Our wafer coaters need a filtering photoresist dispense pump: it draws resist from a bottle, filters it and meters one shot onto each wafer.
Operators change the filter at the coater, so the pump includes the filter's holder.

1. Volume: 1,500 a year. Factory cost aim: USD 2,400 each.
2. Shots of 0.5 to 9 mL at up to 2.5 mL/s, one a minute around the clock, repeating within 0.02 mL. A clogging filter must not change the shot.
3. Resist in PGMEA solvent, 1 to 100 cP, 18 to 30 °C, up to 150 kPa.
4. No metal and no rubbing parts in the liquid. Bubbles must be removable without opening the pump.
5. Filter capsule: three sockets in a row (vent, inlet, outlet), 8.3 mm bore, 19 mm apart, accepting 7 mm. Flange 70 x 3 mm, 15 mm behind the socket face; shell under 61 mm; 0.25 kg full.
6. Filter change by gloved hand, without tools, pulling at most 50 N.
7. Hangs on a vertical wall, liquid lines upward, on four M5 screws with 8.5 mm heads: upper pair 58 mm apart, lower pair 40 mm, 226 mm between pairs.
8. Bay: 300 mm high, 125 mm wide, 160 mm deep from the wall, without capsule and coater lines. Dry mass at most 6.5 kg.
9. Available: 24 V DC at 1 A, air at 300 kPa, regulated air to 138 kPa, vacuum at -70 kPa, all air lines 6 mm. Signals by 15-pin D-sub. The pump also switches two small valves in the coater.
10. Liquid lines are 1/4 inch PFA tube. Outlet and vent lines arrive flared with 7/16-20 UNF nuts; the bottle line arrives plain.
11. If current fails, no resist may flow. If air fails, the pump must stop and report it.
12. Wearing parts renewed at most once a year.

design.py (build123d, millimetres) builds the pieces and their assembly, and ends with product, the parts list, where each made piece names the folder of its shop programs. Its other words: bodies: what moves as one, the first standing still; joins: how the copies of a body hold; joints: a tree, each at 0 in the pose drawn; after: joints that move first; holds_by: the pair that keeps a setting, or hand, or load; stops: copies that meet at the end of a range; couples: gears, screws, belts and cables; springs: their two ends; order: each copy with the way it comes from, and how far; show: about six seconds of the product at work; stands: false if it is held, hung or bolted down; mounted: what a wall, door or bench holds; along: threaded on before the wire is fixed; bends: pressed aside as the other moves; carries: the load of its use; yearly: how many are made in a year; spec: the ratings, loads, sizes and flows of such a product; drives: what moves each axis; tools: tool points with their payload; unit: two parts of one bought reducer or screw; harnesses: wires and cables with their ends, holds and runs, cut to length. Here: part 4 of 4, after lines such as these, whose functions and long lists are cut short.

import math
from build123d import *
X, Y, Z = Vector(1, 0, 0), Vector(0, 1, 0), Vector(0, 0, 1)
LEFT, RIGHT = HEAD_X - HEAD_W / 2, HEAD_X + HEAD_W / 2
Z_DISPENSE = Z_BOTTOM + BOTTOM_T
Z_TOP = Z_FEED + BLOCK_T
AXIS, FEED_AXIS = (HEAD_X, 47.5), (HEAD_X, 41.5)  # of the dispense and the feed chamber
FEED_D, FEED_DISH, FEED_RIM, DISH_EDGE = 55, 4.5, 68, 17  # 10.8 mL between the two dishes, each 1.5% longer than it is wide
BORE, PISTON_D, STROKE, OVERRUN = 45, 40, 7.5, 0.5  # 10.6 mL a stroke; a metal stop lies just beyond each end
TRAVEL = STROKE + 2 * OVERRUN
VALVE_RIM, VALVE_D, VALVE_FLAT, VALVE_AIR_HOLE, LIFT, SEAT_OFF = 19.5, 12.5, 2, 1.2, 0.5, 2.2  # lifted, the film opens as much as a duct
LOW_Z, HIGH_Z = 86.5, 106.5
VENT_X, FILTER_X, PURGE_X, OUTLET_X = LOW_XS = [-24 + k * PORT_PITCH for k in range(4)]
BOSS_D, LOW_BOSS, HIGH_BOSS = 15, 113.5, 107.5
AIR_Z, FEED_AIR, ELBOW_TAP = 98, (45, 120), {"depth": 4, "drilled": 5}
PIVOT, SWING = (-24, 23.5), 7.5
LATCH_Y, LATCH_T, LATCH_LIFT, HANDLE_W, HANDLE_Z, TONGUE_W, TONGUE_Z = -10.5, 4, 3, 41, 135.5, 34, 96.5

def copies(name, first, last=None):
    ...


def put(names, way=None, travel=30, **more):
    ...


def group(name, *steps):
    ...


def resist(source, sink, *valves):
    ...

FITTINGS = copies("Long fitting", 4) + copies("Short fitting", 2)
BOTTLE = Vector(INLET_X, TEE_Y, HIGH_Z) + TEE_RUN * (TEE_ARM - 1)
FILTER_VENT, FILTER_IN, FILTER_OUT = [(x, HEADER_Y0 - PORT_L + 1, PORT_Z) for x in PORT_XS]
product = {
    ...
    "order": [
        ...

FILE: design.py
        group("head",
              put("Bottom plate-1"), put(copies("Head dowel", 4), Z), put("@drive", -Z, 40), put(copies("Lock washer", 4), -Z, 80), put(copies("Motor bolt", 4), -Z, 80),
              put("Dispense O-ring-1", Z, 60), put("Rolling diaphragm-1", Z, 60),  # screwed onto the guided piston's cap while its rim is still free to turn
              put("Dispense block-1", Z, 60), put(copies("Valve diaphragm", 3), Z, 60), put("@feed stage", Z, 60),
              put("Feed diaphragm-1", Z), put("@top plate", Z), put(copies("Disc spring stack", 8), Z), put(copies("Head washer", 8), Z),
              put(copies("Head bolt", 8), Z, 60),  # crosswise in three rounds with a torque screwdriver, and again after a day
              put("@sensor", -Z), put(copies("Pillar", 4), -Z),
              put("Tube guide-1", -X), put(copies("Tube guide screw", 2), -Z), *[put(copy, -X) for copy in copies("Air elbow", 6)],
              *[put(f"@fitting {k}", Y, 40) for k in range(1, 7)], put("@loop", Y), put(copies("Thread insert", 2), -Y),
              put("@bulkhead", -Y), put(copies("Bulkhead screw", 2), -Y), *[put(f"@port {k}", -Y, 40) for k in (1, 2, 3)],
              put("Port plate-1", -Y, 40), put(copies("Port plate screw", 2), -Y)),
        group("main board",
              put("Board carrier-1"), put(copies("Clinch nut", 9, 10), Z, 10), put(copies("Standoff", 4), -X), put("Main board-1", X), put(copies("Board screw", 4), X)),
        put("@main board", Z, 40),
        put(copies("Base screw", 9, 10), -Z),
        put("@head", Z, 80),
        put(copies("Base screw", 4), -Z),
        group("front cover", put("Front cover-1"), put("Clinch nut-5", X, 10), put("Clinch nut-6", -X, 10)),
        put("@front cover", -Y, 70),
        put(copies("Cover screw", 5, 6), -Y), put("Wall screw-1", -X), put("Wall screw-2", X),
        group("cradle", put("Cradle-1"), put("Ball plunger-1", X)),
        group("dock",
              put("Swing bracket-1"), put("Tie bar-1", Y), put(copies("Latch guide", 2), -Z),
              put(copies("Latch spring", 2), -Z), put("Latch slide-1", -Z), put(copies("Latch screw", 2), -Z),
              put("@cradle", -Y, 40), put(copies("Cradle screw", 4), -X), put(copies("Cradle screw", 5, 8), X),
              put("Pivot bush-1", X, 10), put("Pivot bush-2", -X, 10)),
        put("@dock", path=[[0, 0, 14], [0, -70, 0]]),
        put("Pivot screw-1", -X), put("Pivot screw-2", X),
        group("left panel", put("Left panel-1"), put("Clinch nut-1", -Z, 10), put("Clinch nut-3", -Y, 10)),
        put("@left panel", -X), put(copies("Panel screw", 4), -X),
        group("rear cover",
              put("Rear cover-1"), put("Earth stud-1", Y), put("Host gland-1", Y), put("Host gland nut-1", -Y), put("Valve gland-1", Y), put("Valve gland nut-1", -Y)),

        put("@rear cover", Y, 60), put("Cover screw-1", Z), put("Cover screw-3", Y),
        put(["Host plug-1", "Valve plug-1"], -X), put("Earth washer-1", -Y, 7), put("Earth nut-1", -Y, 7),
        group("right panel", put("Right panel-1"), put("Clinch nut-2", -Z, 10), put("Clinch nut-4", -Y, 10)),
        put("@right panel", X), put(copies("Panel screw", 5, 8), X), put("Cover screw-2", Z), put("Cover screw-4", Y),
        put("@tee", Y),
    ],
    "show": [
        {"move": {"latch": LATCH_LIFT}, "seconds": 0.4},
        {"move": {"dock": SWING}, "seconds": 1},
        {"move": {"dock": 0}, "seconds": 1},
        {"move": {"latch": 0}, "seconds": 0.3},
        {"move": {"inlet valve": LIFT}, "seconds": 0.2},
        {"move": {"dispense": OVERRUN + STROKE, "feed": -FEED_DISH}, "seconds": 1.6},  # dispense, while the feed chamber fills
        {"move": {"inlet valve": 0, "isolation valve": LIFT, "barrier valve": LIFT}, "seconds": 0.2},
        {"move": {"dispense": OVERRUN, "feed": 0.9 * FEED_DISH}, "seconds": 1.2},  # filter, until the piston is at home
        {"move": {"barrier valve": 0, "vent valve": LIFT}, "seconds": 0.2},
        {"move": {"feed": FEED_DISH}, "seconds": 0.4},  # vent the filter's bubbles
        {"move": {"isolation valve": 0, "vent valve": 0, "purge valve": LIFT}, "seconds": 0.2},
        {"move": {"dispense": OVERRUN + 0.04 * STROKE}, "seconds": 0.4},  # purge the dispense chamber, back to the inlet line
        {"move": {"purge valve": 0}, "seconds": 0.2},
    ],
    "spec": {
        "grams": 5500,
        "size": [None, None, HANDLE_Z],
        "volts": 24, "watts": 20, "bar": 1.72, "range_c": [18, 30], "meets": ["photoresist", "PGMEA"],
        "wetted": ["Feed block-1", "Dispense block-1", "Feed diaphragm-1", "Rolling diaphragm-1", *copies("Valve diaphragm", 5), *copies("Port", 3),
                   "Feed loop-1", "Inlet tube-1", "Purge tube-1", "Tee-1",
                   *FITTINGS, *copies("Port O-ring", 6), *copies("Fitting O-ring", 6), "Sensor O-ring-1"],
        "mates": [["Piston housing-1", "NEMA 23 mount"], *[[copy, "7/16-20 UNF"] for copy in ("Long fitting-1", "Long fitting-4")],
                  *[[copy, "filter socket 8.3"] for copy in copies("Port", 3)], ["Cradle-1", "filter flange 70 x 3"]],
        "work": [{"drive": "dispense", "by": "motor", "out": "dispense", "travel": TRAVEL, "newtons": 420, "rated": 560}],
        "flows": [
            resist(BOTTLE, FILTER_IN, "inlet valve", "isolation valve"),
            resist(FILTER_OUT, (OUTLET_X, LOW_BOSS, LOW_Z), "barrier valve"),
            resist(FILTER_VENT, (VENT_X, LOW_BOSS, LOW_Z), "vent valve"),
            resist((AXIS[0], AXIS[1] + (BORE + PISTON_D) / 4, Z_DISPENSE), BOTTLE, "purge valve"),
            {"of": "air", "bar": 1.38, "in": [LEFT, *FEED_AIR], "out": [FEED_AXIS[0], FEED_AIR[0], Z_TOP + FEED_DISH + 1], "bore": 1},
        ],
    },
}
